**Kick-off: servo nutrunner tool unit, 200 N m**

Our line-building customers tighten engine and axle bolts with several fixed spindles at once. They need a straight electric tool unit that bolts to a fixture plate, turns a socket, and reports torque and angle to our existing controller. It must tighten to 200 N m and loosen the same bolts. We plan 400 a year.

**Performance**
- 200 N m peak, 28 N m continuous, 291 rpm run-down without load.
- Worst cycle: one bolt every 10 s, the torque climbing to 200 N m in the last 0.5 s.
- Carries a 1 kg socket with its holder, pushed on with 100 N.

**Fixture (fixed)**
- 35 mm pilot hole, 5 mm deep; two M6 screws 68 mm apart; two 6 mm dowels 50 mm apart, at right angles to the screws.
- 5/8 inch square drive to ISO 1174-2, its tip 37 mm in front of the mounting face.
- Units stand in a row along the dowel line, 85 mm from axis to axis.

**Controller (fixed)**
- Three-phase 200 V for a 200 W motor, limited to 25 A.
- Reads a resolver at 7 V, 10 kHz, and a motor thermistor, and supplies 12 V for the torque signal.

**Limits**
- Overall length 470 mm at most. Everything but the loose cables stays within 75 mm of the spindle axis.
- 6.5 kg at most, because one fitter changes a unit by hand.

**Environment and safety**
- Oil mist, up to 40 °C, no forced cooling.
- Metal that people can touch must be earthed.
- A 50 N pull on a cable must not reach its conductors.

**Cost**
- 2,000 euro a unit at the works, with bought parts and the year's share of tooling.

Processes and suppliers are open.

---

**Getting 200 N m out of a 200 W motor**

1. **Load cases.** A linear climb to 200 N m in 0.5 s, every 10 s, has an rms torque of 200 × √(0.5 / (3 × 10)) = 26 N m. The 28 N m continuous rating therefore covers the climb, but not yet the heat of the run-down. The fixture's dowels each take 200 / 0.05 = 4,000 N.

2. **A small fast motor with a reducer.** A direct drive loses on length. The chosen motor gives 4.5 N m from a rotor 28.6 mm across and 80 mm long, and torque grows with diameter squared times length. At 50 mm across, 200 N m would need 80 × (200 / 4.5) × (28.6 / 50)² = 1,160 mm of rotor, against 470 mm for the whole unit.

3. **Three planetary stages, 4.2 × 4.2 × 3.6 = 63.5 : 1.** Two stages of 8 : 1 would be shorter. In a 52 mm ring, though, the last sun would shrink to 7.4 mm and only three planets would fit, each loaded with 2,240 N. The chosen last stage has a 20 mm sun and four planets, at 200 / 3.6 / 0.010 / 4 = 1,390 N each with even sharing.

4. **Motor against demand.** At 91 % efficiency and 0.08 N m of seal drag, 200 N m needs 200 / (63.5 × 0.91) + 0.08 = 3.54 N m of the motor's 4.5. At 0.17 N m/A that is 21 A cold, and an estimated 22.4 A warm, within 25 A. The rated 0.64 N m gives 32 N m at the spindle. At 291 rpm the rotor turns at 18,480 rpm, and the motor allows 20,000. The motor is a frameless kit, so its stator is bonded straight into our housing. Two 6001 bearings carry the rotor, and two brass rings are spot-drilled to balance it.

5. **Gears.** The first two stages use the same planet gear: module 0.8, 22 teeth, 12 mm wide. The last stage uses module 1 and 26 mm of face. Suns and planets are 16MnCr5, case-hardened. Each carrier is a one-piece 42CrMo4 cage that holds its pins at both ends. The second and third suns are hobbed from end to end, so the same teeth also plug into the carrier behind.

**Keeping the row at 85 mm**

6. **Ring teeth cut directly in the steel cases.** The front case is 60 mm across, with 2.8 mm behind its teeth. A separate ring with the same wall again would make it about 66 mm. The M5 screws stand on a 69 mm circle, and their 8.8 mm washers reach in to a radius of 30.1 mm, so the ears would have to move outward.

7. **Two ears on each flange from the case joint forward, across the row.** Full round flanges of 79 mm would also fit the pitch. They would add about 1,490 mm² over 62 mm of flange thickness, or 0.7 kg, and only 0.3 kg is left under the mass limit. The round parts are 76 mm across at most and leave 9 mm between units. The amplifier box reaches 55 mm to one side, but its slant of 48° carries it past the next unit with 16 mm to spare.

8. **Case joint.** It carries 200 / 3.6 = 56 N m. Two 4 mm dowels, 63 mm apart, take 890 N each, so the two M5 screws only clamp.

**Measuring torque where nothing turns**

9. **A torsion tube in the reaction path.** Gauges on the spindle would need slip rings or a transmitter. Motor current would include the friction of three gear stages. The tube stands still between the last gear case and the mounting flange. At 30 mm outside and 26 mm inside it sees 16 × 200 × 0.030 / (π × (0.030⁴ − 0.026⁴)) = 87 MPa. Four shear gauges then give about 1.1 mV/V. The 20 mm spindle runs through it with 3 mm to spare all round.

10. **Torque in by teeth, out by dogs.** A spigot with 26 teeth enters every second gap of the last ring gear. Four face dogs, 7.95 mm wide in 8 mm slots, pass 200 / 0.020 / 4 = 2,500 N each to the mounting flange. The six M4 screws alone would not do, as their friction is estimated at 83 to 156 N m. The dog flanks are held to 0.012 mm, because the screws bend through whatever play is left when the unit loosens a bolt.

11. **The cover carries no torque.** It is pegged at the rear and floats on an O-ring in front. It also carries the amplifier box, which reaches 67 mm from the axis.

12. **Spindle.** Hardened 42CrMo4 on two 6804 bearings. Its neck sees 187 MPa in shear and its square 200 / (0.208 × 0.01588³) = 240 MPa. A collar between the front bearing and a bronze washer locates it both ways, so it needs no ring groove.

**Heat, oil and 200 V**

13. **Ribbed, closed motor frame.** Losses are about 30 W without the run-down. At 18,480 rpm the seal drag of 0.08 N m alone makes 155 W, and its share of each cycle is still to be worked out. The unit's plain surface, π × 0.065 × 0.42 = 0.086 m², at 10 W/m²K gives a rise of about 35 K. In 40 °C air the housing then reaches about 75 °C, and more with the run-down's heat or in a row of warm units, hot enough to burn the fitter's hand. A hot-surface label on each flat of the frame therefore calls for heat-resistant gloves until the unit has cooled. Whether the customers will provide them is still to be asked. A thermistor in the winding stops the motor at 130 °C.

14. **Sealing.** Spigots, gaskets, O-rings and sealant close the joints. One shaft seal keeps grease out of the motor and another closes the nose.

15. **Cables.** The motor and resolver cables have a crimped ring behind a rubber grommet, and the torque cable has a gland. The cores end in plugs inside the unit, and the earth core in a screwed lug, so a damaged cable can be changed.

16. **Earth.** The earth core has its own screw in the frame. From cap to rear gear case the joints are bare metal, with serrated washers under the motor and adapter screws. Further forward the steel flanges are bedded in sealant, and the anodised cover and box sit on O-rings and sealant, which could leave them without earth. A braided copper strap therefore runs from the rear gear case to the front one, the transducer body, the cover and the mounting flange, with an M3 screw and toothed washers at each. Its 2.5 mm² exceeds the 2 mm² of the cable's cores. At 200 N m the torsion tube shifts it by only 0.04 mm, which a braid follows with next to no force. From the cover, dry screws in bare threads carry the earth on: to the box through serrated washers, and to the lid through bare countersinks.

**Making 400 a year, aiming at 2,000 euro**

- A casting die at, say, 25,000 euro would add 62 euro to each of a year's units, so no piece is cast.
- Motor frame and transducer cover: sawn from 6063 extrusions, which bring the ribs, flats, pedestal and the earth strap's pad with them.
- Cap, rear bracket, motor flange, adapter and box: 6061, turned or milled. Bearing seats and frame spigots are cut in one chucking.
- Gear cases: 42CrMo4 tube, broached, then induction-hardened. The broach must pass right through, so the 55 mm pilots are wider than the tooth spaces.
- Spindle, transducer body and mounting flange: turned and milled 42CrMo4.
- Gaskets, washers, outlet plate and lid: laser-cut sheet.
- Bought: motor kit, resolver, bearings, needle cages, seals, gauges, plugs, earth strap, labels and screws.

**Building from the nose backwards**

1. Bond the gauges to the transducer body. Fit the spindle, bearings, washer, O-rings, cover and mounting flange.
2. Turn the flange against the dogs' driving flanks, then tighten its screws.
3. Slide the loaded last carrier onto the spline and add the front case. Its screws are tightened with a 3 mm key through the tapped ears behind them.
4. Add the third sun, second stage, rear case, second sun, first stage and adapter.
5. Build the motor separately, with resolver and pinion, and bolt it on with two M4 screws.
6. Fit the earth strap, cap, motor outlet and amplifier box, then calibrate.

For service the motor comes off as one piece, but the cap and motor outlet must come off first, because they block the driver. The grease plug also gives access to the pinion's set screw.

**Check against the brief**

- 200 N m tightening: motor and current suffice. Gear life is to be tested; root stress in the last mesh is estimated at 415 MPa. So is the square's fatigue life at its cross hole, once the stress there has been worked out.
- Loosening: to be tested. The collar screws depend on the close fit of the dogs, which is this layout's weak spot. Their bending at the largest play, 0.05 + 4 × 0.012 = 0.10 mm, must be calculated first.
- 28 N m continuous: 32 N m available, up to 3,000 / 63.5 = 47 rpm. Heating at 40 °C is to be tested.
- 291 rpm: within the motor's speed limit, but its back-EMF of 0.17 / √3 × 1,935 = 190 V leaves only 10 V of the supply's 200. The motor's tolerance and the controller's lowest output must be settled before release; drag and heating of the gear grease are to be tested.
- 1 kg socket, 100 N push: met; a 6804 has a static rating of about 2,300 N and takes a quarter of it, 575 N, along its axis. The socket weighs only 10 N.
- Fixture and drive sizes: met, with a 35 mm pilot 4 mm long, M6 threads 68 mm and 6 mm dowel holes 50 mm apart, and a 15.88 mm square with its tip at 37 mm.
- Controller supply and signals: met but for the thin voltage margin, with 22.4 of 25 A, a 7 V, 10 kHz resolver, a PTC thermistor and a 12 V amplifier; torque accuracy is to be calibrated.
- 85 mm pitch: met, with 9 mm between the round parts and 16 mm beside the amplifier box.
- Length: met, 421 of 470 mm. Reach from the axis: met, 67 of 75 mm.
- Mass: 6.2 kg estimated, only 0.3 kg under the limit, and grease and cables come on top; to be weighed.
- Oil mist: to be tested. So is the motor seal against the gear grease, as its lip runs at 11.6 m/s.
- Earthing: to be tested, from the plug's earth contact to each piece. The lid's bond is the doubtful one, as only its four M2 screws carry it.
- 50 N cable pull: to be tested.
- 2,000 euro: not costed; pieces, bought parts, broaches and extrusion dies are still to be priced. Shared planets, extrusions and the absence of casting dies serve it.

design.py (build123d, millimetres) builds the pieces and their assembly, and ends with product, the parts list, where each made piece names the folder of its shop programs. Its other words: bodies: what moves as one, the first standing still; joins: how the copies of a body hold; joints: a tree, each at 0 in the pose drawn; flexible: thin and springy; couples: gears, screws, belts and cables; cables: drawn only; order: each copy with the way it comes from, and how far; show: about six seconds of the product at work; stands: false if it is held, hung or bolted down; mounted: what a wall, door or bench holds; planet: wheels on a carrier; in_place: wound, tied or threaded where it sits; yearly: how many are made in a year; spec: the ratings, loads, sizes and flows of such a product; drives: what moves each axis; tools: tool points with their payload; tolerances: datums, sizes and fits that matter, by piece. Part 1 of 3:

FILE: design.py
"""Servo nutrunner tool unit, 200 N m: resolver, servo motor, three planetary stages, reaction torque transducer, square drive."""
import functools
import math
from itertools import accumulate

from build123d import *


# ---------------------------------------------------------------- Sizes
# Each piece has its z along the tool's axis, toward the square drive, and its x toward the cable outlets.
# A turned outline is a list of (z, diameter from there on); its last row is the end face.
AXIS_H, ROLL = 38, 32
FIT, TIGHT, EDGE = 0.05, 0.01, 0.4  # play of a spigot; k5 oversize of a bearing seat; chamfer
PITCH = {2: 0.4, 2.5: 0.45, 3: 0.5, 4: 0.7, 5: 0.8, 6: 1, 8: 1.25, 12: 1.5}
CLEAR = {2: 2.4, 2.5: 2.9, 3: 3.4, 4: 4.5, 5: 5.5}
REAM_STOCK, REAM_RUNOUT = 0.2, 0.6
CONTACT_WASHER = {3: (3.2, 5.5, 0.45), 4: (4.3, 7, 0.5)}  # bore, outside, thickness: their teeth carry the earth from cap to rear gear case, and from the cover to the amplifier box
SPRING_WASHER = (5.1, 8.8, 1.6)
# ISO 4762 screws are class 12.9; those with a washer go in dry, the others with medium threadlocker
# The joints from cap to gear case are bare metal on metal, sealed on their spigots
# The gears are packed with grease; the steel flanges, the amplifier box and its lid are bedded in liquid sealant
# The tapped holes of cover and box, and the lid's countersinks, are cut after anodising; the screws of box and lid go in dry, and carry the earth

# The stack, from the rear face
CAP_L, GASKET_T, BRACKET_L, FRAME_L, MOTOR_FLANGE_L, ADAPTER_L = 26, 1, 8, 128, 11, 25
REAR_CASE_L, FRONT_CASE_L, SENSOR_FLANGE_L, COVER_ROOM, MOUNT_L, NOSE_L = 62, 57, 15, 36, 15, 37
Z_GASKET, Z_BRACKET, Z_FRAME, Z_MOTOR_FLANGE, Z_ADAPTER, Z_REAR_CASE, Z_FRONT_CASE, Z_SENSOR, Z_COVER, Z_MOUNT, Z_NOSE, Z_TIP = accumulate(
    [CAP_L, GASKET_T, BRACKET_L, FRAME_L, MOTOR_FLANGE_L, ADAPTER_L, REAR_CASE_L, FRONT_CASE_L, SENSOR_FLANGE_L, COVER_ROOM, MOUNT_L, NOSE_L])

# Ball bearings (bore, outside, width, inner ring's outside), shaft seals (bore, outside, width) and their rear faces
B6001, B6805, B6804 = (12, 28, 8, 17.1), (25, 37, 7, 28.8), (20, 32, 7, 23.8)
MOTOR_SEAL, NOSE_SEAL = (12, 22, 5), (22, 30, 4)
SPIGOT_L, FACE_DOG_H = 3, 3.5
Z_ROTOR_REAR, Z_ROTOR_FRONT = Z_FRAME - 1, Z_MOTOR_FLANGE - SPIGOT_L
Z_SPINDLE_REAR, Z_SPINDLE_FRONT = Z_COVER - B6804[2], Z_MOUNT + FACE_DOG_H

# Resolver cap and its outlet plate
CAP_D, MOTOR_FLAT, CAP_CHAMFER = 66, 29, 1.2
CAP_BORE, CAP_ROOM, CAP_FLOOR = 50, 47, 3
GUARD_D, GUARD_BORE, GUARD_TOP = 21, 17, 13  # a ring on the cap's floor keeps the leads off the shaft's nut
CAP_SEAT, GASKET_SHEET = SPIGOT_L - GASKET_T, 1.2  # the cap lands on the bracket's spigot with the gasket squeezed by a sixth
GABLE_W, GABLE_Z, GABLE_ANGLE, GABLE_BLEND = 32, 10, 20, 5.5
GABLE_X = MOTOR_FLAT + (CAP_L - GABLE_Z) * math.tan(math.radians(GABLE_ANGLE))
PLATE_W, PLATE_L, PLATE_T, PLATE_SCREWS, PLATE_BACK = 30, 14, 2.5, 18, 8
TIE_R, TIE_ANGLES, CAP_SCREW_ANGLES = 30, (39, 141, 219, 321), (120, 300)
NOTCH_W, NOTCH_DEPTH = 6.5, 3.5
MOTOR_CABLE_D, RESOLVER_CABLE_D, SENSOR_CABLE_D = 8, 6, 6.5
STOP_L, STOP_WALL = 2, 1  # a ring crimped on the jacket, behind the grommet, takes a pull on the cable
GROMMET_SEAT_D, GROMMET_SEAT, GROMMET_L, CABLE_HOLE_DEPTH = 9, 6, 3, 11

# Frameless motor and size 15 resolver
STATOR_D, STATOR_BORE, STACK_L, WINDING_D, WINDING_BORE, WINDING_L, Z_STACK = 54, 29.6, 80, 50, 32, 9, 67
MAGNET_D, MAGNET_BORE, MAGNET_BOND, STATOR_BOND = 28.6, 14, 0.1, 0.1
MAGNET_SEAT, MAGNET_LAND = MAGNET_BORE - 0.02, 8  # two ground lands centre the magnet sleeve; the glue lies between them
BALANCE_D, BALANCE_L = 27, 4  # the finished rotor is balanced to G2.5 by spot-drilling these two rings; the spots differ on each
FRAME_BORE = STATOR_D + STATOR_BOND
RESOLVER_D, RESOLVER_GAP_D, RESOLVER_BORE, RESOLVER_L, Z_RESOLVER = 37, 20, 9.52, 16, 14
RESOLVER_KEY_L, RESOLVER_KEYWAY_TO, Z_RESOLVER_KEY, RESOLVER_GROOVE = 8, 5.8, 24, 1.3  # a key clocks its rotor, a dog screw in a groove its stator
RESOLVER_GROOVE_FROM = 4  # the groove is open at the front face only: turned over, the stator stops on the screw's dog
RESOLVER_SOCKET_R, SPRING_ROOM = 15, 1.5
PTC_R, PTC_ANGLE, PTC_HOLE, PTC_GROOVE = 22.3, 205, 3, 3.5  # the way of the thermistor's lead through the rear bracket

# Rear bracket
RESOLVER_HUB_D, RESOLVER_HUB_L, RESOLVER_SCREW_Z = 44, 11, -7
BRACKET_END = Z_ROTOR_REAR + B6001[2] - Z_BRACKET
BRACKET_OUT = [(-RESOLVER_HUB_L, RESOLVER_HUB_D), (-SPIGOT_L, CAP_BORE - 0.1), (0, CAP_D), (BRACKET_L, FRAME_BORE - FIT), (BRACKET_L + SPIGOT_L, 36), (BRACKET_END, 0)]
BRACKET_IN = [(-RESOLVER_HUB_L, RESOLVER_D), (Z_RESOLVER + RESOLVER_L - Z_BRACKET, 20), (Z_ROTOR_REAR - SPRING_ROOM - Z_BRACKET, B6001[1]), (BRACKET_END, 0)]

# Motor frame and its cable outlet
FRAME_D, RIB_D, RIB_R, RIB_STEP = 67, 2.2, 34.2, 6
FRAME_CORE, FRAME_SEAT, FRAME_TAP = 52, 4, 10
LABEL_W, LABEL_L, LABEL_T, LABEL_Z, LABEL_ANGLES = 25, 50, 0.2, 65, (0, 180)  # a hot-surface label on each flat, so that one faces the fitter
FRAME_IN = [(0, FRAME_BORE), (Z_STACK + STACK_L - Z_FRAME, FRAME_CORE), (FRAME_L - FRAME_SEAT, FRAME_BORE), (FRAME_L, 0)]
OUTLET_L, OUTLET_TOP_L, OUTLET_W, OUTLET_TOP_W, OUTLET_H, OUTLET_FOOT, OUTLET_Z = 24, 13, 32, 21, 14.5, 4.5, 12.5
OUTLET_SCREWS, OUTLET_SLOT, OUTLET_SEAT, OUTLET_CABLE_H = 25, 5.5, 3, 7
OUTLET_GASKET_T, OUTLET_GASKET_SHEET = 0.5, 0.6
POWER_L, POWER_W, POWER_PITCH, POWER_Y = 12, 5.2, 3.5, -2.3  # the phases' plug, under the outlet, and its socket on the stator
POWER_PLUG_H, POWER_NOSE, POWER_SOCKET_H, POWER_MATE_R = 7.5, 5, 7, 22.5
WINDING_REACH = Z_STACK - WINDING_L - Z_FRAME - OUTLET_Z - POWER_Y
PORT_L, PORT_W, PORT_R = 15, 6.6, 2.6  # the plug's window in the frame
EARTH_AT, LUG_T, LUG_L, LOCK_WASHER_T = (11.3, -7.3), 0.8, 9, 0.4  # the earth screw stands on a bare patch of the frame, under the outlet
CORE_ROOM = ((0, -1.5), 15, 8, 2.6, 8.4)  # pockets under the outlet: middle, length, width, corner, depth
LUG_ROOM = ((3.5, EARTH_AT[1]), 22, 6.4, 2.6, 4)
NEST_L, NEST_W, NEST_R, NEST_DEPTH, NEST_Y = 14.4, 6, 1.6, 12.7, 7  # the pocket of the cable's grommet and stop ring
NEST = ((0, NEST_Y), NEST_L, NEST_W, NEST_R, NEST_DEPTH)
BLOCK_W, BLOCK_H, BLOCK_T, BLOCK_PROUD = 15, 14.4, 4, 0.8 + OUTLET_GASKET_T  # the frame squeezes this rubber block onto the jacket by a fifth
BLOCK_HOLE, BLOCK_HOLE_Y = MOTOR_CABLE_D - 0.4, OUTLET_CABLE_H + BLOCK_PROUD - BLOCK_H / 2

# Motor flange and adapter
MOTOR_FLANGE_D, ADAPTER_D, MOTOR_PILOT, MOTOR_SCREW_R = 75, 76, 50, 34
FLANGE_NOTCH_DEPTH = 4  # the tie screws' heads, on their washers, stay clear of the adapter's face
MOTOR_FLANGE_END = MOTOR_FLANGE_L + SPIGOT_L
MOTOR_FLANGE_OUT = [(-SPIGOT_L, FRAME_BORE - FIT), (0, MOTOR_FLANGE_D), (MOTOR_FLANGE_L, MOTOR_PILOT - FIT), (MOTOR_FLANGE_END, 0)]
MOTOR_FLANGE_IN = [(-SPIGOT_L, B6001[1]), (B6001[2] - SPIGOT_L, 19), (MOTOR_FLANGE_END - MOTOR_SEAL[2], MOTOR_SEAL[1]), (MOTOR_FLANGE_END, 0)]
CASE_PILOT, CASE_SPIGOT_L, ADAPTER_WEB = 55, 4, 12
ADAPTER_END = ADAPTER_L + SPIGOT_L
ADAPTER_OUT = [(0, ADAPTER_D), (ADAPTER_L, CASE_PILOT - FIT), (ADAPTER_END, 0)]
ADAPTER_IN = [(0, MOTOR_PILOT), (SPIGOT_L + 0.5, 48), (ADAPTER_WEB, 34), (ADAPTER_END - B6805[2], B6805[1]), (ADAPTER_END, 0)]
ADAPTER_SCREW_R, ADAPTER_SCREW_ANGLES, M4_SINK_D, M4_SINK = 32.5, (30, 150, 210, 330), 8, 5
PLUG_Z, PLUG_ANGLE, PLUG_SINK_D, PLUG_SINK, PLUG_TAP = 16.5, -55, 9.5, 2, 10
GREASE_HOLE, GREASE_DEPTH = 6.8, 23

# Gear cases: two ears a flange, so that units stand close together
# Their ring teeth are induction-hardened to 54 HRC where the planets run
FLANGE_D, EAR_D, EAR_R, BOLT_R, CASE_BLEND = 63, 15, 32, 34.5, 2
OVER_EARS, FLANGE_CORE = 2 * EAR_R + EAR_D, CASE_PILOT + 2  # the ears stand on a turned core
EAR_TOUCH = math.degrees(math.acos((FLANGE_D - EAR_D) / 2 / EAR_R))  # the way that the flat side of an ear faces
REAR_CASE_D, FRONT_CASE_D, ROUND_FLANGE_L, BOLTED_FLANGE_L, TAPPED_FLANGE_L = 58, 60, 11, 10, 12
DOWEL_D, DOWEL_L, DOWEL_R, DOWEL_ANGLES, DOWEL_SLIP = 4, 10, 31.5, (14, 194), 4.05  # tight in the front case, free in the rear one
DOWEL_POSITION = 0.03  # the zone that each dowel hole's axis is held to
BEARING_PLATE_L, DRIVER_HOLE = 9, 5
LOW_HEAD, LOW_HEAD_KEY = 3.5, 3  # DIN 7984: the front screws' small key passes straight through the tapped ears behind them
DOWEL_DEPTH, M2_TAP, M4_TAP, MOTOR_SCREW_TAP = DOWEL_L / 2 + 0.5, 4.3, 7.2, 10.5  # depths

# Gears (module, teeth) and the bores that their broaches start from
# 4.2 x 4.2 x 3.6 = 63.5 : 1. At 200 N m the last sun's flanks see 1130 MPa and the last ring's 800, with even sharing
SMALL_SUN, SMALL_PLANET, SMALL_RING = (0.8, 20), (0.8, 22), (0.8, 64)
LARGE_SUN, LARGE_PLANET, LARGE_RING = (1, 20), (1, 16), (1, 52)
SPLINE, BACKLASH, PRESSURE_ANGLE = (0.5, 38), 0.08, 25
BROACH_BORE = {SMALL_RING: 50, LARGE_RING: 50.4, SMALL_SUN: 15, LARGE_SUN: 19, SPLINE: 18.2}
SMALL_RATIO, LARGE_RATIO = 1 + SMALL_RING[1] / SMALL_SUN[1], 1 + LARGE_RING[1] / LARGE_SUN[1]
SMALL_ORBIT, SMALL_ANGLES = SMALL_SUN[0] * (SMALL_SUN[1] + SMALL_PLANET[1]) / 2, (0, 120, 240)
LARGE_ORBIT, LARGE_ANGLES = LARGE_SUN[0] * (LARGE_SUN[1] + LARGE_PLANET[1]) / 2, (0, 90, 180, 270)
SMALL_NEEDLES, LARGE_NEEDLES = (5, 8, 8), (6, 9, 10)
PIN_UNDER, RACE_OVER = 0.005, 0.01  # h5 pins in G6 bores: the needles have 0.015 of play
SMALL_FACE, LARGE_FACE, SMALL_PIN_L, LARGE_PIN_L, SHIM_T, END_PLAY = 12, 26, 22, 42, 1, 0.1
SMALL_MARGIN, LARGE_MARGIN = (SMALL_FACE - SMALL_NEEDLES[2]) / 2, LARGE_FACE / 2 - LARGE_NEEDLES[2]  # bore left free at each end
SMALL_SHIM_D, LARGE_SHIM_D, SHIM_GRIP, SHIM_PLAY = 11, 12.5, 0.04, 0.3  # each shim's neck is pressed into its planet, and shuts the needles in

REAR_CASE_OUT = [(0, ADAPTER_D), (ROUND_FLANGE_L, REAR_CASE_D), (REAR_CASE_L, 0)]
REAR_CASE_IN = [(0, CASE_PILOT), (SPIGOT_L + 0.5, BROACH_BORE[SMALL_RING]), (REAR_CASE_L - CASE_SPIGOT_L - END_PLAY, CASE_PILOT), (REAR_CASE_L, 0)]
FRONT_CASE_OUT = [(0, FRONT_CASE_D), (FRONT_CASE_L, 0)]
FRONT_CASE_IN = [(0, CASE_PILOT), (BEARING_PLATE_L - CASE_SPIGOT_L, BROACH_BORE[LARGE_RING]), (FRONT_CASE_L, 0)]
BEARING_PLATE_OUT = [(0, CASE_PILOT - FIT), (BEARING_PLATE_L, 0)]
BEARING_PLATE_IN = [(0, B6805[1]), (B6805[2], 33), (BEARING_PLATE_L, 0)]

# Carriers: one-piece cages, z = 0 on the rear cheek
SMALL_CAGE_D, SMALL_CAGE_L, SMALL_CHEEK, SMALL_WINDOW_W = 45, 26, 4, 21
LARGE_CAGE_D, LARGE_CAGE_L, LARGE_CHEEK, LARGE_WINDOW_W = 49.6, 46, 7, 19.5
SMALL_WINDOW_L, LARGE_WINDOW_L = (face + 2 * (SHIM_T + END_PLAY) for face in (SMALL_FACE, LARGE_FACE))
WINDOW_R, SMALL_SUN_ROOM, LARGE_SUN_ROOM, SHOULDER_D, CAGE_GAP, PIN_SUNK = 3, 21, 23, 28, 1, 0.3
WINDOW_LEAD, WINDOW_LEAD_R = 0.4, 2  # a shallow waist over the windows leads the planets in between the cheeks
SMALL_WINDOW_FLOOR, LARGE_WINDOW_FLOOR = 5, 0
CORNER_HOLE, CORNER_RELIEF = 8, 0.25  # the last cage's windows run right through in pairs, between drilled corners
CORNER_PITCH = tuple(side + 2 * CORNER_RELIEF - CORNER_HOLE for side in (LARGE_WINDOW_W, LARGE_WINDOW_L))
PIN_GRIP, KNOCK_OUT_STEP = 0.025, 2  # under the pin's size: its reamed hole, and the hole through which it is driven out again
INNER_ABUTMENT = 23.5  # bears on the inner ring of a 6804 only
THRUST_D, THRUST_T, THRUST_PILOT, PILOT_ROOM = 42, 0.8, 2, 1.5  # the pilot spans the gap, so the washer can't drop off
SMALL_WEB, LARGE_WEB = SMALL_CHEEK + SMALL_WINDOW_L + 0.3, LARGE_CHEEK + LARGE_WINDOW_L + 0.3  # floors of the suns' rooms
Z_CAGE_1 = Z_ADAPTER + ADAPTER_END + CAGE_GAP
Z_CAGE_2 = Z_CAGE_1 + SMALL_CAGE_L + CAGE_GAP
Z_BEARING_PLATE = Z_FRONT_CASE - CASE_SPIGOT_L
Z_CAGE_3 = Z_BEARING_PLATE + BEARING_PLATE_L + CAGE_GAP
HUB_L = CAGE_GAP + B6805[2]
CAGE_3_END = Z_SPINDLE_REAR - END_PLAY - Z_CAGE_3
CAGE_1_OUT = [(-HUB_L, B6805[0] + TIGHT), (-CAGE_GAP, SHOULDER_D), (0, SMALL_CAGE_D), (SMALL_CAGE_L, 0)]
CAGE_1_IN = [(-HUB_L, SMALL_SUN_ROOM), (SMALL_WEB, BROACH_BORE[SMALL_SUN]), (SMALL_CAGE_L - PILOT_ROOM, SHOULDER_D + 0.5), (SMALL_CAGE_L, 0)]
CAGE_2_OUT = [(-THRUST_PILOT, SHOULDER_D - 0.3), (0, SMALL_CAGE_D), (SMALL_CAGE_L, SHOULDER_D), (SMALL_CAGE_L + CAGE_GAP, B6805[0] + TIGHT), (SMALL_CAGE_L + HUB_L, 0)]
CAGE_2_IN = [(-THRUST_PILOT, LARGE_SUN_ROOM), (SMALL_WEB, BROACH_BORE[LARGE_SUN]), (SMALL_CAGE_L + HUB_L, 0)]
CAGE_3_OUT = [(-THRUST_PILOT, SHOULDER_D - 0.3), (0, LARGE_CAGE_D), (LARGE_CAGE_L, SHOULDER_D), (LARGE_CAGE_L + 5, INNER_ABUTMENT), (CAGE_3_END, 0)]
CAGE_3_IN = [(-THRUST_PILOT, LARGE_SUN_ROOM), (LARGE_WEB, BROACH_BORE[SPLINE]), (LARGE_CAGE_L + 3, B6804[0] + 0.6), (CAGE_3_END, 0)]

# Suns: each stands end to end with the next
PINION_BORE, PINION_HUB_D, PINION_HUB_L, PINION_SCREW_Z = 8, 13.8, 22, 5
KEY_W, KEY_L, KEY_SEAT, KEYWAY_TO, Z_KEY = 2, 20, 1.2, 5, 202  # DIN 6885 A 2 x 2 x 20
Z_PINION = Z_ADAPTER + PLUG_Z - PINION_SCREW_Z
Z_SUN_2, Z_SUN_3, Z_SPINDLE = Z_CAGE_1 + SMALL_WEB, Z_CAGE_2 + SMALL_WEB, Z_CAGE_3 + LARGE_WEB
SUN_GAP = 0.2
PINION_L, SUN_2_L, SUN_3_L = Z_SUN_2 - SUN_GAP - Z_PINION, Z_SUN_3 - SUN_GAP - Z_SUN_2, Z_SPINDLE - SUN_GAP - Z_SUN_3
PINION_OUT = [(0, PINION_HUB_D), (PINION_HUB_L, SMALL_SUN[0] * (SMALL_SUN[1] + 2)), (PINION_L, 0)]

# Rotor shaft
Z_SHAFT, Z_SHAFT_END, SHAFT_THREAD, SHAFT_NUT_T = 4, 216, 8, 9.2
SHAFT_OUT = [(z - Z_SHAFT, d) for z, d in [
    (Z_SHAFT, SHAFT_THREAD), (Z_RESOLVER + 4, RESOLVER_BORE - 0.02), (Z_RESOLVER + RESOLVER_L, B6001[0] + TIGHT),
    (Z_ROTOR_REAR + B6001[2], MAGNET_SEAT), (Z_STACK + STACK_L + BALANCE_L, 16), (Z_ROTOR_FRONT, B6001[0] + TIGHT), (Z_PINION, PINION_BORE - 0.02), (Z_SHAFT_END, 0)]]
KEYS = [(PINION_BORE, Z_KEY, KEY_L), (RESOLVER_BORE, Z_RESOLVER_KEY, RESOLVER_KEY_L)]
GLUE_FROM, GLUE_TO = Z_STACK + MAGNET_LAND - Z_SHAFT, Z_STACK + STACK_L - MAGNET_LAND - Z_SHAFT

# Transducer: a torsion tube between the gear case and the mounting flange
TUBE_D, TUBE_BORE, TUBE_FROM, TUBE_TO, TUBE_BLEND = 30, 26, 24, 40, 2.5
COVER_BORE, COVER_LAND_BORE = 56.5, 55  # the cover's holes lie in its wide bore: they clear the front O-ring, and stop short of the rear one
SENSOR_L = SENSOR_FLANGE_L + COVER_ROOM
SENSOR_END = SENSOR_L + FACE_DOG_H
COVER_SEAT_D, COLLAR_D = COVER_BORE - 0.1, COVER_LAND_BORE - 0.4  # the cover is fast behind and floats in front, so it carries no torque
# The reaction comes in by a spigot with a tooth in every second gap of the ring gear, which centres that joint, and goes out by four face dogs
CLUTCH_D, CLUTCH_FOOT_D, CLUTCH_L, CLUTCH_PLAY, CLUTCH_TEETH = 53.8, 50, 4, 0.04, LARGE_RING[1] // 2
FACE_DOG_W, FACE_DOG_SPAN, FACE_DOG_R, FACE_DOG_CORE, FACE_DOG_PLAY, FACE_DOG_ANGLES = 8, 50, 2.2, 31.5, FIT, (30, -30)
FACE_DOG_PLACE = 0.012  # each flank, either way: the dogs fit their slots closely, so that loosening a bolt doesn't bend the collar's screws
SKIRT_BORE, SKIRT_L, SKIRT_GAP = 52, 2.5, 0.2  # the mounting flange's skirt sits on the collar's spigot, and sets the spindle's bearings in line
COLLAR_SPIGOT_D = SKIRT_BORE - FIT
SENSOR_OUT = [(-CLUTCH_L, CLUTCH_D), (0, FLANGE_CORE + 1), (SENSOR_FLANGE_L, COVER_SEAT_D), (TUBE_FROM, TUBE_D), (TUBE_TO, COLLAR_D),
              (SENSOR_L - SKIRT_L - SKIRT_GAP, COLLAR_SPIGOT_D), (SENSOR_L, 0)]
SENSOR_IN = [(-CLUTCH_L, 44), (SENSOR_FLANGE_L - B6804[2] - 0.5, B6804[1]), (SENSOR_FLANGE_L, TUBE_BORE), (SENSOR_END, 0)]
ORING_CORD, ORING_GROOVE_W, ORING_GLAND = 1.5, 2, 1.25
ORINGS = [(18, COVER_BORE - 2 * ORING_GLAND), (46, COVER_LAND_BORE - 2 * ORING_GLAND)]  # station and bore
GAUGE_ANGLES, GAUGE_Z, GAUGE_L, GAUGE_T, GAUGE_ARC = (45, 135, 225, 315), (TUBE_FROM + TUBE_TO) / 2, 7, 0.3, 20
TERMINAL_R, TERMINAL_L, TERMINAL_W, TERMINAL_T, SOCKET_W = 18, 8.3, 8, 0.8, 2.9  # the gauges' terminal and its socket sit on the collar's back
GAUGE_SOCKET_Z = TUBE_TO - TERMINAL_T - SOCKET_W / 2
COLLAR_SCREW_R, COLLAR_SCREW_ANGLES = 22, (0, 60, 120, 180, 240, 300)

# Transducer cover, with the pedestal of the amplifier box
COVER_D, COVER_L, PEDESTAL_X, PEDESTAL_Y, BOX_ANGLE = 60, COVER_ROOM - 0.4, 33, -11, -48
PEDESTAL_STEP_X, PEDESTAL_STEP = 30.5, 0.8
Z_COVER_REAR = Z_COVER + (COVER_ROOM - COVER_L) / 2
SHELF_X, SHELF_T, COVER_SCREW_Z, WIRE_HOLE, WIRE_Y = 50, 6, 6.3, 7, -3
HATCH_D, HATCH_Y, WIRE_Z = 12, -1, Z_SENSOR + GAUGE_SOCKET_Z - Z_COVER_REAR  # the bridge lead is plugged in through this hole, with the cover on
DOG_SCREW_L, DOG_D, DOG_L, DOG_HOLE, DOG_HOLE_DEPTH = 6, 2, 1.5, 2.1, 2  # the cover's screw pegs it to the body
COVER_LAND, ORING_LEAD = 6.8, 20  # both bores have a lead-in of 20 degrees
COVER_IN = [(0, COVER_BORE), (COVER_L - COVER_LAND, COVER_LAND_BORE), (COVER_L, 0)]

# Earth strap: a soft braid along the flat sides of the ears, and over a pad of the cover that is level with them
STRAP_W, STRAP_T, STRAP_ACROSS, STRAP_TAP, STRAP_ANGLE = 7, 1, 15, 4.5, 180 - EAR_TOUCH
STRAP_PAD_L, STRAP_PAD_W = 11.5, 9
STRAP_Z = [Z_FRONT_CASE - BOLTED_FLANGE_L / 2, Z_FRONT_CASE + TAPPED_FLANGE_L / 2, Z_SENSOR + SENSOR_FLANGE_L / 2, Z_COVER_REAR + COVER_L / 2, Z_MOUNT + MOUNT_L / 2]

# Mounting flange and spindle
MOUNT_PILOT, MOUNT_PILOT_L = 35, 4
MOUNT_HOLE_R, MOUNT_THREAD = 34, 6
MOUNT_PIN_D, MOUNT_PIN_DEPTH, MOUNT_PIN_R, MOUNT_PIN_ANGLES = 6, 10, 25, (90, 270)  # H7, for the fixture's ISO 8734 dowels that take the 200 N m
MOUNT_END = MOUNT_L + MOUNT_PILOT_L
MOUNT_OUT = [(-SKIRT_L, COLLAR_D), (0, FLANGE_CORE + 1), (MOUNT_L, MOUNT_PILOT - FIT), (MOUNT_END, 0)]
DOG_SLOT_L, DOG_SLOT_DEPTH, DOG_ROOM = FACE_DOG_SPAN + 0.6, FACE_DOG_H + 0.3, 35
# The spindle's collar lies between the front bearing and a bronze washer on the flange's lip, so the spindle needs no groove
SPINDLE_COLLAR_D, SPINDLE_WASHER, MOUNT_LIP = 27, (22.3, 27.4, THRUST_T), 1.5
Z_SPINDLE_SHOULDER, Z_SPINDLE_WASHER = Z_SPINDLE_FRONT + B6804[2], Z_NOSE - MOUNT_LIP - THRUST_T
MOUNT_IN = [(-SKIRT_L, SKIRT_BORE), (0, DOG_ROOM), (DOG_SLOT_DEPTH, B6804[1]), (Z_SPINDLE_SHOULDER + END_PLAY - Z_MOUNT, SPINDLE_COLLAR_D + 1),
            (MOUNT_L - MOUNT_LIP, NOSE_SEAL[0] + 1), (MOUNT_END - NOSE_SEAL[2], NOSE_SEAL[1]), (MOUNT_END, 0)]
SQUARE, SQUARE_L, SQUARE_ANGLE, TIP_CHAMFER = 15.88, 19, -54, 1.5  # ISO 1174-2, 5/8 inch driving square
SQUARE_BLEND, SQUARE_LEAD = 3, 1
PIN_HOLE, PIN_HOLE_BACK = 4, 10  # the socket's cross pin
SPLINE_D, SPLINE_L, NECK_D, NECK_L, NECK_BLEND, SHOULDER_BLEND = 19.8, 14, 17.6, 6, 4, 0.3  # 187 MPa in the neck at 200 N m
SPINDLE_L = Z_TIP - Z_SPINDLE
SPINDLE_OUT = [(z - Z_SPINDLE, d) for z, d in [
    (Z_SPINDLE, SPLINE_D), (Z_SPINDLE + SPLINE_L + NECK_L, B6804[0] + TIGHT), (Z_SPINDLE_SHOULDER, INNER_ABUTMENT),
    (Z_SPINDLE_SHOULDER + 0.6, SPINDLE_COLLAR_D), (Z_SPINDLE_WASHER - END_PLAY, NOSE_SEAL[0]), (Z_TIP, 0)]]

# Amplifier box: x along the tool, y toward its axis, z up to the lid
BOX_L, BOX_W, BOX_H, LID_T, BOX_CORNER, Z_BOX = 53, 33, 17.5, 1.5, 0.8, 345
LID_SCREWS = [(x, y) for x in (-23, 23) for y in (-13.5, 13.5)]
LID_SINK = 4.5  # ISO 10642 M2
GLAND_Y, GLAND_Z, GLAND_THREAD, GLAND_WASHER_T, GLAND_L = -6, 8.75, 12, 1.5, 21.5
ROOM_L, ROOM_W, ROOM_R, BOX_FLOOR, LEDGE_H, LEDGE_W = 41, 29, 3.5, 2.5, 6.5, 6.5
BOX_SCREWS = [(-6, 4), (10, 4)]
BOARD_L, BOARD_W, BOARD_T, BOARD_R, BOARD_HOLE = 39, 28, 1.6, 3, 2.2
BOARD_SCREWS = [(-16.5, 11), (16.5, 11), (16.5, -11)]
CABLE_SOCKET, BRIDGE_SOCKET, SOCKET_H, MATED_H = (-10, -6), (6, 6), 4.3, 6.3  # JST SH, 8 and 4 poles
BOX_HALF = (BOX_H + LID_T) / 2
Z_DOG = Z_COVER_REAR + COVER_SCREW_Z
BOX_WIRE_X, BOX_WIRE_Z = Z_COVER_REAR + WIRE_Z - Z_BOX, BOX_HALF - WIRE_Y
SHELF_SCREWS = [(PEDESTAL_X + BOX_W / 2 - y, Z_BOX + x - Z_COVER_REAR) for x, y in BOX_SCREWS]

MOTOR_PLUG_AT, RESOLVER_PLUG_AT, SENSOR_PLUG_AT = ((298, -164, 13.6), 248), ((264, -163, 7), 236), ((129, -143, 7), 193)
MARKER_BACK, MARKER_W, TIE_W, BOOT_L = 7, 5, 2.5, 26

UP = (Align.CENTER, Align.CENTER, Align.MIN)
DOWN = (Align.CENTER, Align.CENTER, Align.MAX)


# ---------------------------------------------------------------- Sketches and features that pieces share
def polar(r, angle):
    return r * math.cos(math.radians(angle)), r * math.sin(math.radians(angle))


def ring_of(r, angles=(0, 180)):
    return [polar(r, a) for a in angles]


def facing(z, way=1):
    """A face at z that looks forward, or back; points keep their x and y."""
    return lambda points: Locations(*[Plane((x, y, z), z_dir=(0, 0, way)) for x, y in points])


def contour(steps, inside=False, lead=45):
    """The (r, z) corners of a turned outline, with a chamfer on every edge that stands out."""
    out = -1 if inside else 1
    radii = [None] + [d / 2 for _, d in steps[:-1]] + [None]
    points = []
    for (z, _), before, after in zip(steps, radii, radii[1:]):
        rise = 9 if before is None else -9 if after is None else out * (after - before)
        c = min(EDGE, abs(rise) / 2)
        run = c / math.tan(math.radians(lead))
        if rise > 0:
            points += [(before, z)] * (before is not None) + [(after - out * c, z), (after, z + run)]
        else:
            points += [(before, z - run), (before - out * c, z)] + [(after, z)] * (after is not None)
    return points


def half_section(outside, inside=None):
    bore = contour(inside, True) if inside else [(0, outside[0][0]), (0, outside[-1][0])]
    return Face(Wire.make_polygon([(r, 0, z) for r, z in contour(outside) + bore[::-1]]))


def bore_section(inside, lead=45):
    return Face(Wire.make_polygon([(r, 0, z) for r, z in [(0, inside[0][0]), *contour(inside, True, lead), (0, inside[-1][0])]]))


def waist_section(d, start, end, blend):
    """A shallow waist: its floor runs from start to end, and blends out beyond them."""
    with BuildSketch(Plane.XZ) as section, Locations((d / 2 + blend, (start + end) / 2)):
        SlotCenterToCenter(end - start, 2 * blend, rotation=90)
    return section.sketch


def tip_d(gear):
    return gear[0] * (gear[1] + 2)


def half_tooth(gear, thin, r):
    """The angle from the middle of a tooth to its flank at radius r."""
    alpha, pitch_r = math.radians(PRESSURE_ANGLE), gear[0] * gear[1] / 2
    roll = math.acos(min(pitch_r * math.cos(alpha) / r, 1))
    return math.degrees((math.pi * gear[0] / 2 - thin) / (2 * pitch_r) + math.tan(alpha) - alpha - math.tan(roll) + roll)


@functools.cache
def teeth(gear, inside=False):
    """Involute outline with a tooth on +x; inside: the hole that a broach leaves for such teeth."""
    m, count = gear
    pitch_r, step = m * count / 2, 360 / count
    base_r, half = pitch_r * math.cos(math.radians(PRESSURE_ANGLE)), functools.partial(half_tooth, gear, 0 if inside else BACKLASH)
    low, top = (BROACH_BORE[gear] / 2, pitch_r + 1.2 * m) if inside else (max(base_r, pitch_r - m), pitch_r + 1.05 * m)
    root_r = low - 0.2 if inside else pitch_r - 1.25 * m
    root_half = half(low) if inside else step / 2 - math.degrees(0.35 * m / pitch_r)
    edges = []
    for k in range(count):
        spot = lambda r, angle: Vector(*polar(r, k * step + angle))
        for side in (-1, 1):
            foot, root = spot(low, side * half(low)), spot(root_r, side * root_half)
            edges.append(Edge.make_three_point_arc(*[spot(r, side * half(r)) for r in (low, pitch_r, top)]))
            edges.append(Edge.make_line(foot, root) if inside else Edge.make_tangent_arc(foot, -foot, root))
        edges.append(Edge.make_line(spot(top, -half(top)), spot(top, half(top))))
        edges.append(Edge.make_line(spot(root_r, root_half), spot(root_r, step - root_half)))
    return Face(Wire(edges))


def ring_teeth(ring, planet):
    """A planet with an even number of teeth wants a tooth of the ring on +x."""
    return teeth(ring, True).rotate(Axis.Z, 0 if planet[1] % 2 else 180 / ring[1])


def clutch_gap():
    """Flank, round root and flank of the first gap in the transducer's toothed spigot."""
    (m, count), step = LARGE_RING, 360 / LARGE_RING[1]
    radii = (CLUTCH_D / 2 + EDGE, m * count / 2, CLUTCH_FOOT_D / 2)
    down, up = ([polar(r, 1.5 * step + side * (step - half_tooth(LARGE_RING, CLUTCH_PLAY, r))) for r in radii[::side]] for side in (1, -1))
    flank = Edge.make_three_point_arc(*down)
    return [flank, Edge.make_tangent_arc(down[-1], flank % 1, up[0]), Edge.make_three_point_arc(*up)]


def face_dogs():
    with BuildSketch() as outline:
        Circle(FACE_DOG_CORE / 2)
        for angle in FACE_DOG_ANGLES:
            Rectangle(FACE_DOG_SPAN, FACE_DOG_W - FACE_DOG_PLAY, rotation=angle)
        fillet(outline.vertices(), FACE_DOG_R)
    return outline.sketch


def keyway(reach=KEYWAY_TO):
    with BuildSketch() as outline:
        RectangleRounded(reach, KEY_W, 0.4, align=(Align.MIN, Align.CENTER))
    return outline.sketch


def output_spline():
    return teeth(SPLINE, True).rotate(Axis.Z, SQUARE_ANGLE)


@functools.cache
def eared_outline():
    (bx, by), (ex, ey) = polar(FLANGE_D / 2, EAR_TOUCH), polar(EAR_D / 2, EAR_TOUCH)
    with BuildSketch() as outline:
        with BuildLine():
            ThreePointArc((-bx, by), (0, FLANGE_D / 2), (bx, by))
            ThreePointArc((-bx, -by), (0, -FLANGE_D / 2), (bx, -by))
            for side in (1, -1):
                ThreePointArc((side * (EAR_R + ex), ey), (side * (EAR_R + EAR_D / 2), 0), (side * (EAR_R + ex), -ey))
                Line((side * bx, by), (side * (EAR_R + ex), ey))
                Line((side * bx, -by), (side * (EAR_R + ex), -ey))
        make_face()
    return outline.sketch


def motor_outline(d):
    with BuildSketch() as outline:
        Circle(d / 2)
        Rectangle(2 * MOTOR_FLAT, 2 * d, mode=Mode.INTERSECT)
    return outline.sketch


def frame_outline():
    with BuildSketch() as outline:
        add(motor_outline(FRAME_D))
        for angle in [tie + k * RIB_STEP for tie in TIE_ANGLES for k in (-1, 0, 1)]:
            with Locations(polar(RIB_R - 1, angle)):
                SlotCenterToCenter(2, RIB_D, rotation=angle)
    return outline.sketch


def cap_outline():
    with BuildSketch() as outline:
        add(motor_outline(CAP_D))
        Rectangle(GABLE_X + 0.5, GABLE_W, align=(Align.MIN, Align.CENTER))
        fillet(outline.vertices().group_by(Axis.X)[-2], GABLE_BLEND)
    return outline.sketch


def cover_outline():
    with BuildSketch() as outline:
        Circle(COVER_D / 2)
        step_y = PEDESTAL_Y + PEDESTAL_STEP
        Polygon((0, PEDESTAL_Y), (PEDESTAL_STEP_X, PEDESTAL_Y), (PEDESTAL_STEP_X, step_y), (PEDESTAL_X, step_y), (PEDESTAL_X, BOX_HALF),
                (SHELF_X, BOX_HALF), (SHELF_X, BOX_HALF + SHELF_T), (0, BOX_HALF + SHELF_T), align=None)
        fillet([v for v in outline.vertices() if v.X > PEDESTAL_X + 1 or v.Y > BOX_HALF + 1], 1)
        fillet([v for v in outline.vertices() if v.Y < step_y + 1], 0.3)
        pad = (strap_seat(0, BOX_ANGLE) * Pos(Z=-STRAP_PAD_L / 2)).position
        with Locations((pad.X, pad.Y)):
            RectangleRounded(STRAP_PAD_L, STRAP_PAD_W, 1, rotation=STRAP_ANGLE - BOX_ANGLE)
    return outline.sketch


def outlet_outline():
    with BuildSketch(Plane.XZ) as outline:
        Polygon((OUTLET_W / 2, 0), (OUTLET_W / 2, OUTLET_FOOT), (OUTLET_TOP_W / 2, OUTLET_H), (-OUTLET_TOP_W / 2, OUTLET_H),
                (-OUTLET_W / 2, OUTLET_FOOT), (-OUTLET_W / 2, 0), align=None)
    return outline.sketch


def pocket_outline(middle, length, width, corner, _depth):
    with BuildSketch() as outline, Locations(middle):
        RectangleRounded(length, width, corner)
    return outline.sketch


def notches(angles, r=TIE_R, width=NOTCH_W):
    """Seats for screw heads, open to the outside."""
    with BuildSketch() as seats:
        for angle in angles:
            with Locations(polar(r + 6, angle)):
                SlotCenterToCenter(12, width, rotation=angle)
    return seats.sketch


def round_edges(piece, d):
    """The circles of that diameter, from the rear."""
    return piece.edges().filter_by(GeomType.CIRCLE).filter_by(lambda edge: abs(edge.radius - d / 2) < 0.001).sort_by(Axis.Z)


def pilot_depth(size, thread):
    return thread + 2 * PITCH[size]


def blind_hole(size, depth, drill, deep):
    section = [(0, 0), (size, 0), (size, depth), (drill, depth), (drill, deep), (0, deep + drill / 2 * math.tan(math.radians(20)))]
    return Solid.revolve(Face(Wire.make_polygon([(across / 2, 0, -down) for across, down in section])), 360, Axis.Z)


def tapped(size, thread):
    """A blind tapped hole along -z: thread, pilot hole and the drill's point."""
    return blind_hole(size, thread, size - PITCH[size], pilot_depth(size, thread))


def reamer_drill(size):
    return round(size - REAM_STOCK, 1)


def reamed(size, depth):
    """A blind reamed hole along -z, with the drilled run-out under it."""
    return blind_hole(size, depth, reamer_drill(size), depth + REAM_RUNOUT)


def gable_face():
    """The middle of the cap's front slope, its z outward."""
    x, z = polar(PLATE_BACK, GABLE_ANGLE - 90)
    nx, nz = polar(1, GABLE_ANGLE)
    return Plane((MOTOR_FLAT + x, 0, CAP_L + z), x_dir=(0, 1, 0), z_dir=(nx, 0, nz))


def side_face(angle, r, z):
    """A plane that looks outward from the axis, its x across and its y along the axis."""
    return Plane((*polar(r, angle), z), x_dir=(*polar(1, angle + 90), 0), z_dir=(*polar(1, angle), 0))


def strap_seat(z, turned=0):
    """The place of an earth strap's screw, on a piece that is itself turned by that angle."""
    return side_face(STRAP_ANGLE - turned, FLANGE_D / 2, z).location * Pos(STRAP_ACROSS, 0, 0)


# ---------------------------------------------------------------- Motor
def make_resolver_cap():
    with BuildPart() as cap:
        extrude(cap_outline(), CAP_L)
        chamfer(cap.edges().group_by(Axis.Z)[0], CAP_CHAMFER)
        with BuildSketch(Plane.XZ):
            Polygon((MOTOR_FLAT, 0), (CAP_D, 0), (CAP_D, CAP_L), (MOTOR_FLAT, CAP_L), (GABLE_X, GABLE_Z), align=None)
        extrude(amount=CAP_D, both=True, mode=Mode.SUBTRACT)
        with Locations((0, 0, CAP_L)):
            CounterBoreHole(CAP_ROOM / 2, CAP_BORE / 2, CAP_SEAT, CAP_L - CAP_FLOOR)
        with BuildSketch(Plane.XY.offset(CAP_FLOOR)):
            Circle(GUARD_D / 2)
            Circle(GUARD_BORE / 2, mode=Mode.SUBTRACT)
        extrude(amount=GUARD_TOP - CAP_FLOOR)
        chamfer(cap.faces().sort_by(Axis.Z)[-1].inner_wires()[0].edges(), EDGE)
        extrude(notches(CAP_SCREW_ANGLES), NOTCH_DEPTH, mode=Mode.SUBTRACT)
        with Locations(ring_of(TIE_R, CAP_SCREW_ANGLES)):
            Hole(CLEAR[3] / 2)
        with Locations(gable_face()):
            CounterBoreHole(RESOLVER_CABLE_D / 2, GROMMET_SEAT_D / 2, GROMMET_SEAT, CABLE_HOLE_DEPTH)
            with Locations(ring_of(PLATE_SCREWS / 2)):
                add(tapped(2, M2_TAP), mode=Mode.SUBTRACT)
    return cap.part


def make_outlet_plate():
    with BuildPart() as plate:
        with BuildSketch():
            RectangleRounded(PLATE_W, PLATE_L, 1)
            Circle(RESOLVER_CABLE_D / 2, mode=Mode.SUBTRACT)
            with Locations(ring_of(PLATE_SCREWS / 2)):
                Circle(CLEAR[2] / 2, mode=Mode.SUBTRACT)
        extrude(amount=PLATE_T)
    return plate.part


def make_cap_gasket():
    with BuildPart() as gasket:
        extrude(motor_outline(CAP_D), GASKET_SHEET)
        Hole(CAP_BORE / 2)
        with Locations(ring_of(TIE_R, CAP_SCREW_ANGLES)):
            Hole(CLEAR[3] / 2)
    return gasket.part


def make_rear_bracket():
    with BuildPart() as bracket:
        revolve(half_section(BRACKET_OUT, BRACKET_IN))
        Box(2 * MOTOR_FLAT, 2 * CAP_D, 2 * CAP_D, mode=Mode.INTERSECT)
        extrude(notches(TIE_ANGLES), NOTCH_DEPTH, mode=Mode.SUBTRACT)
        with Locations(ring_of(TIE_R, TIE_ANGLES)):
            Hole(CLEAR[3] / 2)
        with Locations(ring_of(TIE_R, CAP_SCREW_ANGLES)):
            Hole(3 / 2)
        extrude(Pos(Z=-RESOLVER_HUB_L) * notches([PTC_ANGLE], PTC_R, PTC_GROOVE), RESOLVER_HUB_L - SPIGOT_L, mode=Mode.SUBTRACT)
        with Locations(polar(PTC_R, PTC_ANGLE)):
            Hole(PTC_HOLE / 2)
        with Locations(side_face(180, RESOLVER_HUB_D / 2, RESOLVER_SCREW_Z)):
            Hole(3 / 2, 6)
    return bracket.part


def make_motor_frame():
    with BuildPart() as frame:
        extrude(frame_outline(), FRAME_L)
        revolve(bore_section(FRAME_IN), mode=Mode.SUBTRACT)
        for end in (facing(0, -1), facing(FRAME_L)):
            with end(ring_of(TIE_R, TIE_ANGLES)):
                add(tapped(3, FRAME_TAP), mode=Mode.SUBTRACT)
        with BuildSketch(side_face(0, MOTOR_FLAT, OUTLET_Z + POWER_Y)):
            RectangleRounded(PORT_L, PORT_W, PORT_R)
        extrude(amount=-8, mode=Mode.SUBTRACT)
        with Locations(side_face(0, MOTOR_FLAT, OUTLET_Z)):
            with Locations(EARTH_AT):
                Hole(3 / 2, 8)
            with Locations(ring_of(OUTLET_SCREWS / 2)):
                Hole(2.5 / 2, 8)
    return frame.part


def make_motor_outlet():
    """Stands on z = 0; the cable leaves toward +y."""
    with BuildPart() as outlet:
        extrude(outlet_outline(), OUTLET_L / 2, both=True)
        with BuildSketch(Plane.YZ):
            Polygon((-OUTLET_L / 2, OUTLET_FOOT), (OUTLET_L / 2 - OUTLET_TOP_L, OUTLET_H), (-OUTLET_L / 2, OUTLET_H), align=None)
        extrude(amount=OUTLET_W, both=True, mode=Mode.SUBTRACT)
        with BuildSketch(Plane.XY.offset(OUTLET_SEAT)):
            with Locations(ring_of(OUTLET_SCREWS / 2 + 3)):
                SlotCenterToCenter(6, OUTLET_SLOT)
        extrude(amount=OUTLET_H, mode=Mode.SUBTRACT)
        with Locations(ring_of(OUTLET_SCREWS / 2)):
            Hole(CLEAR[2.5] / 2)
        with Locations(Plane((0, OUTLET_L / 2, OUTLET_CABLE_H), z_dir=(0, 1, 0))):
            Hole(MOTOR_CABLE_D / 2, OUTLET_L / 2)
        for pocket in (CORE_ROOM, LUG_ROOM, NEST):
            extrude(pocket_outline(*pocket), pocket[-1], mode=Mode.SUBTRACT)
    return outlet.part


def make_outlet_gasket():
    with BuildPart() as gasket:
        with BuildSketch() as outline:
            Rectangle(OUTLET_W, OUTLET_L)
            (x, y), length, width, *_ = LUG_ROOM
            with Locations((0, y - width / 2)):
                Rectangle(BLOCK_W + 0.6, width - 2 * y, align=(Align.CENTER, Align.MIN), mode=Mode.SUBTRACT)
                Rectangle(x + length / 2, width, align=Align.MIN, mode=Mode.SUBTRACT)
            fillet(outline.face().inner_wires()[0].vertices(), 0.8)
            with Locations(ring_of(OUTLET_SCREWS / 2)):
                Circle(CLEAR[2.5] / 2, mode=Mode.SUBTRACT)
        extrude(amount=OUTLET_GASKET_SHEET)
    return gasket.part


def make_motor_grommet():
    with BuildPart() as grommet:
        with BuildSketch():
            RectangleRounded(BLOCK_W, BLOCK_H, 0.5)
            with Locations((0, BLOCK_HOLE_Y)):
                Circle(BLOCK_HOLE / 2, mode=Mode.SUBTRACT)
        extrude(amount=BLOCK_T)
    return grommet.part


def make_motor_flange():
    with BuildPart() as flange:
        revolve(half_section(MOTOR_FLANGE_OUT, MOTOR_FLANGE_IN))
        extrude(Pos(Z=MOTOR_FLANGE_L) * notches(TIE_ANGLES), -FLANGE_NOTCH_DEPTH, mode=Mode.SUBTRACT)
        with Locations(ring_of(TIE_R, TIE_ANGLES)):
            Hole(CLEAR[3] / 2)
        with Locations(ring_of(MOTOR_SCREW_R)):
            Hole(CLEAR[4] / 2)
    return flange.part


def make_rotor_shaft():
    with BuildPart() as shaft:
        revolve(half_section(SHAFT_OUT))
        with BuildSketch(Plane.XZ), Locations(((MAGNET_BORE - MAGNET_BOND) / 2, GLUE_FROM)):
            Rectangle(1, GLUE_TO - GLUE_FROM, align=Align.MIN)
        revolve(mode=Mode.SUBTRACT)
        for seat, z, length in KEYS:
            with BuildSketch(side_face(0, seat / 2 - KEY_SEAT, z - Z_SHAFT)):
                SlotOverall(length, KEY_W, rotation=90)
            extrude(amount=KEY_W, mode=Mode.SUBTRACT)
    return shaft.part


def make_balance_ring():
    with BuildPart() as ring:
        revolve(half_section([(0, BALANCE_D), (BALANCE_L, 0)], [(0, MAGNET_BORE), (BALANCE_L, 0)]))
    return ring.part


# ---------------------------------------------------------------- Reducer
def make_adapter():
    with BuildPart() as adapter:
        revolve(half_section(ADAPTER_OUT, ADAPTER_IN))
        with facing(0, -1)(ring_of(ADAPTER_SCREW_R, ADAPTER_SCREW_ANGLES)):
            CounterBoreHole(CLEAR[4] / 2, M4_SINK_D / 2, M4_SINK)
        with facing(0, -1)(ring_of(MOTOR_SCREW_R)):
            add(tapped(4, MOTOR_SCREW_TAP), mode=Mode.SUBTRACT)
        with Locations(side_face(PLUG_ANGLE, ADAPTER_D / 2, PLUG_Z)):
            CounterBoreHole(8 / 2, PLUG_SINK_D / 2, PLUG_SINK, PLUG_SINK + PLUG_TAP)
            Hole(GREASE_HOLE / 2, GREASE_DEPTH)
    return adapter.part


def make_rear_gear_case():
    with BuildPart() as case:
        extrude(Pos(Z=REAR_CASE_L) * eared_outline(), BOLTED_FLANGE_L, dir=(0, 0, -1))
        Hole(FLANGE_CORE / 2)
        revolve(half_section(REAR_CASE_OUT, REAR_CASE_IN))
        fillet(round_edges(case, REAR_CASE_D)[0], CASE_BLEND)
        with facing(REAR_CASE_L)(ring_of(BOLT_R)):
            Hole(CLEAR[5] / 2, BOLTED_FLANGE_L)
        with facing(0, -1)(ring_of(BOLT_R)):
            Hole(DRIVER_HOLE / 2, ROUND_FLANGE_L)
        with Locations(strap_seat(REAR_CASE_L - BOLTED_FLANGE_L / 2)):
            add(tapped(3, STRAP_TAP), mode=Mode.SUBTRACT)
        with facing(REAR_CASE_L)(ring_of(DOWEL_R, DOWEL_ANGLES)):
            add(reamed(DOWEL_SLIP, DOWEL_DEPTH), mode=Mode.SUBTRACT)
        with facing(0, -1)(ring_of(ADAPTER_SCREW_R, ADAPTER_SCREW_ANGLES)):
            add(tapped(4, M4_TAP), mode=Mode.SUBTRACT)
        extrude(ring_teeth(SMALL_RING, SMALL_PLANET), REAR_CASE_L, dir=(0, 0, 1), mode=Mode.SUBTRACT)
    return case.part


def make_front_gear_case():
    with BuildPart() as case:
        extrude(eared_outline(), TAPPED_FLANGE_L, dir=(0, 0, 1))
        extrude(Pos(Z=FRONT_CASE_L) * eared_outline(), BOLTED_FLANGE_L, dir=(0, 0, -1))
        Hole(FLANGE_CORE / 2)
        revolve(half_section(FRONT_CASE_OUT, FRONT_CASE_IN))
        with Locations(ring_of(BOLT_R)):
            Hole(5 / 2, TAPPED_FLANGE_L)
        with facing(FRONT_CASE_L)(ring_of(BOLT_R)):
            Hole(CLEAR[5] / 2, BOLTED_FLANGE_L)
        with Locations(strap_seat(TAPPED_FLANGE_L / 2)):
            add(tapped(3, STRAP_TAP), mode=Mode.SUBTRACT)
        with facing(0, -1)(ring_of(DOWEL_R, DOWEL_ANGLES)):
            add(reamed(DOWEL_D, DOWEL_DEPTH), mode=Mode.SUBTRACT)
        extrude(ring_teeth(LARGE_RING, LARGE_PLANET), FRONT_CASE_L, dir=(0, 0, 1), mode=Mode.SUBTRACT)
    return case.part


def make_bearing_plate():
    with BuildPart() as plate:
        revolve(half_section(BEARING_PLATE_OUT, BEARING_PLATE_IN))
    return plate.part


def blank(gear, length):
    return [(0, tip_d(gear)), (length, 0)]


def spur_gear(gear, length, bore=None):
    with BuildPart() as wheel:
        revolve(half_section(blank(gear, length), bore and [(0, bore), (length, 0)]))
        extrude(teeth(gear), length, dir=(0, 0, 1), mode=Mode.INTERSECT)
    return wheel.part


def make_motor_pinion():
    with BuildPart() as pinion:
        revolve(half_section(PINION_OUT, [(0, PINION_BORE), (PINION_L, 0)]))
        extrude(teeth(SMALL_SUN), PINION_L, dir=(0, 0, 1), mode=Mode.INTERSECT)
        extrude(keyway(), PINION_L, mode=Mode.SUBTRACT)
        with Locations(side_face(180, PINION_HUB_D / 2, PINION_SCREW_Z)):
            Hole(3 / 2, 5)
    return pinion.part


def make_second_sun():
    return spur_gear(SMALL_SUN, SUN_2_L)


def make_third_sun():
    return spur_gear(LARGE_SUN, SUN_3_L)


def make_small_planet():
    return spur_gear(SMALL_PLANET, SMALL_FACE, SMALL_NEEDLES[1] + RACE_OVER)


def make_large_planet():
    return spur_gear(LARGE_PLANET, LARGE_FACE, LARGE_NEEDLES[1] + RACE_OVER)


def shim_outlines(needles, d, margin):
    end = SHIM_T + margin - 2 * END_PLAY
    return [(0, d), (SHIM_T, needles[1] + RACE_OVER + SHIM_GRIP), (end, 0)], [(0, needles[0] + SHIM_PLAY), (end, 0)]


SMALL_SHIM, LARGE_SHIM = shim_outlines(SMALL_NEEDLES, SMALL_SHIM_D, SMALL_MARGIN), shim_outlines(LARGE_NEEDLES, LARGE_SHIM_D, LARGE_MARGIN)


def make_small_shim():
    with BuildPart() as shim:
        revolve(half_section(*SMALL_SHIM))
    return shim.part


def make_large_shim():
    with BuildPart() as shim:
        revolve(half_section(*LARGE_SHIM))
    return shim.part


def plain_pin(d, length):
    with BuildPart() as pin:
        Cylinder(d / 2, length, align=UP)
        chamfer(pin.edges().filter_by(GeomType.CIRCLE), EDGE)
    return pin.part


def make_small_pin():
    return plain_pin(SMALL_NEEDLES[0] - PIN_UNDER, SMALL_PIN_L)


def make_large_pin():
    return plain_pin(LARGE_NEEDLES[0] - PIN_UNDER, LARGE_PIN_L)


SMALL_STAGE = dict(angles=SMALL_ANGLES, orbit=SMALL_ORBIT, pin=(SMALL_NEEDLES[0] - PIN_GRIP, SMALL_PIN_L), width=SMALL_WINDOW_W, length=SMALL_WINDOW_L, cheek=SMALL_CHEEK, floor=SMALL_WINDOW_FLOOR)
LARGE_STAGE = dict(angles=LARGE_ANGLES, orbit=LARGE_ORBIT, pin=(LARGE_NEEDLES[0] - PIN_GRIP, LARGE_PIN_L), width=LARGE_WINDOW_W, length=LARGE_WINDOW_L, cheek=LARGE_CHEEK, floor=LARGE_WINDOW_FLOOR,
                   corners=CORNER_PITCH)

def carrier(outside, inside, spline, angles, orbit, pin, width, length, cheek, floor, corners=None):
    with BuildPart() as cage:
        revolve(half_section(outside, inside))
        across = max(d for _, d in outside)
        revolve(waist_section(across - 2 * WINDOW_LEAD, cheek + EDGE, cheek + length - EDGE, WINDOW_LEAD_R), mode=Mode.SUBTRACT)
        with BuildSketch(*[side_face(a, floor, cheek + length / 2) for a in angles]):
            RectangleRounded(width, length, CORNER_HOLE / 2 if corners else WINDOW_R)
            if corners:
                with GridLocations(*corners, 2, 2):
                    Circle(CORNER_HOLE / 2)
        extrude(amount=2 * orbit, mode=Mode.SUBTRACT)
        with facing(0, -1)(ring_of(orbit, angles)):
            add(reamed(pin[0], pin[1] + PIN_SUNK), mode=Mode.SUBTRACT)
            Hole(round(pin[0] - KNOCK_OUT_STEP) / 2)
        extrude(spline, outside[-1][0], dir=(0, 0, 1), mode=Mode.SUBTRACT)
    return cage.part


def make_first_carrier():
    return carrier(CAGE_1_OUT, CAGE_1_IN, teeth(SMALL_SUN, True), **SMALL_STAGE)


def make_second_carrier():
    return carrier(CAGE_2_OUT, CAGE_2_IN, teeth(LARGE_SUN, True), **SMALL_STAGE)


def make_output_carrier():
    return carrier(CAGE_3_OUT, CAGE_3_IN, output_spline(), **LARGE_STAGE)


def plain_ring(bore, outside, width):
    with BuildPart() as ring:
        Cylinder(outside / 2, width, align=UP)
        Hole(bore / 2)
    return ring.part


def make_thrust_washer():
    return plain_ring(SHOULDER_D, THRUST_D, THRUST_T)


# ---------------------------------------------------------------- Transducer and spindle
def make_spindle():
    with BuildPart() as spindle:
        revolve(half_section(SPINDLE_OUT))
        fillet(round_edges(spindle, B6804[0] + TIGHT)[-1], SHOULDER_BLEND)
        revolve(waist_section(NECK_D, SPLINE_L, SPLINE_L + NECK_L, NECK_BLEND), mode=Mode.SUBTRACT)
        with BuildSketch(Plane.XZ):
            r = NOSE_SEAL[0] / 2
            Polygon((r - TIP_CHAMFER, SPINDLE_L), (r + 1, SPINDLE_L - TIP_CHAMFER - 1), (r + 1, SPINDLE_L), align=None)
        revolve(mode=Mode.SUBTRACT)
        for plane in (Plane.XZ, Plane.YZ):
            with BuildSketch(plane):
                with Locations([(x, SPINDLE_L) for x, _ in ring_of(SQUARE / 2 + 10)]):
                    RectangleRounded(20, 2 * (SQUARE_L + SQUARE_BLEND), SQUARE_BLEND)
                with Locations([(x, SPINDLE_L) for x, _ in ring_of(SQUARE / 2)]):  # the socket's lead-in
                    RegularPolygon(SQUARE_LEAD, 4)
            extrude(amount=SQUARE, both=True, mode=Mode.SUBTRACT)
        with Locations(side_face(90, 0, SPINDLE_L - PIN_HOLE_BACK)):
            Hole(PIN_HOLE / 2)
        with BuildSketch():
            Circle(tip_d(SPLINE))
            add(teeth(SPLINE), mode=Mode.SUBTRACT)
        extrude(amount=SPLINE_L, mode=Mode.SUBTRACT)
    return spindle.part


def make_spindle_washer():
    return plain_ring(*SPINDLE_WASHER)
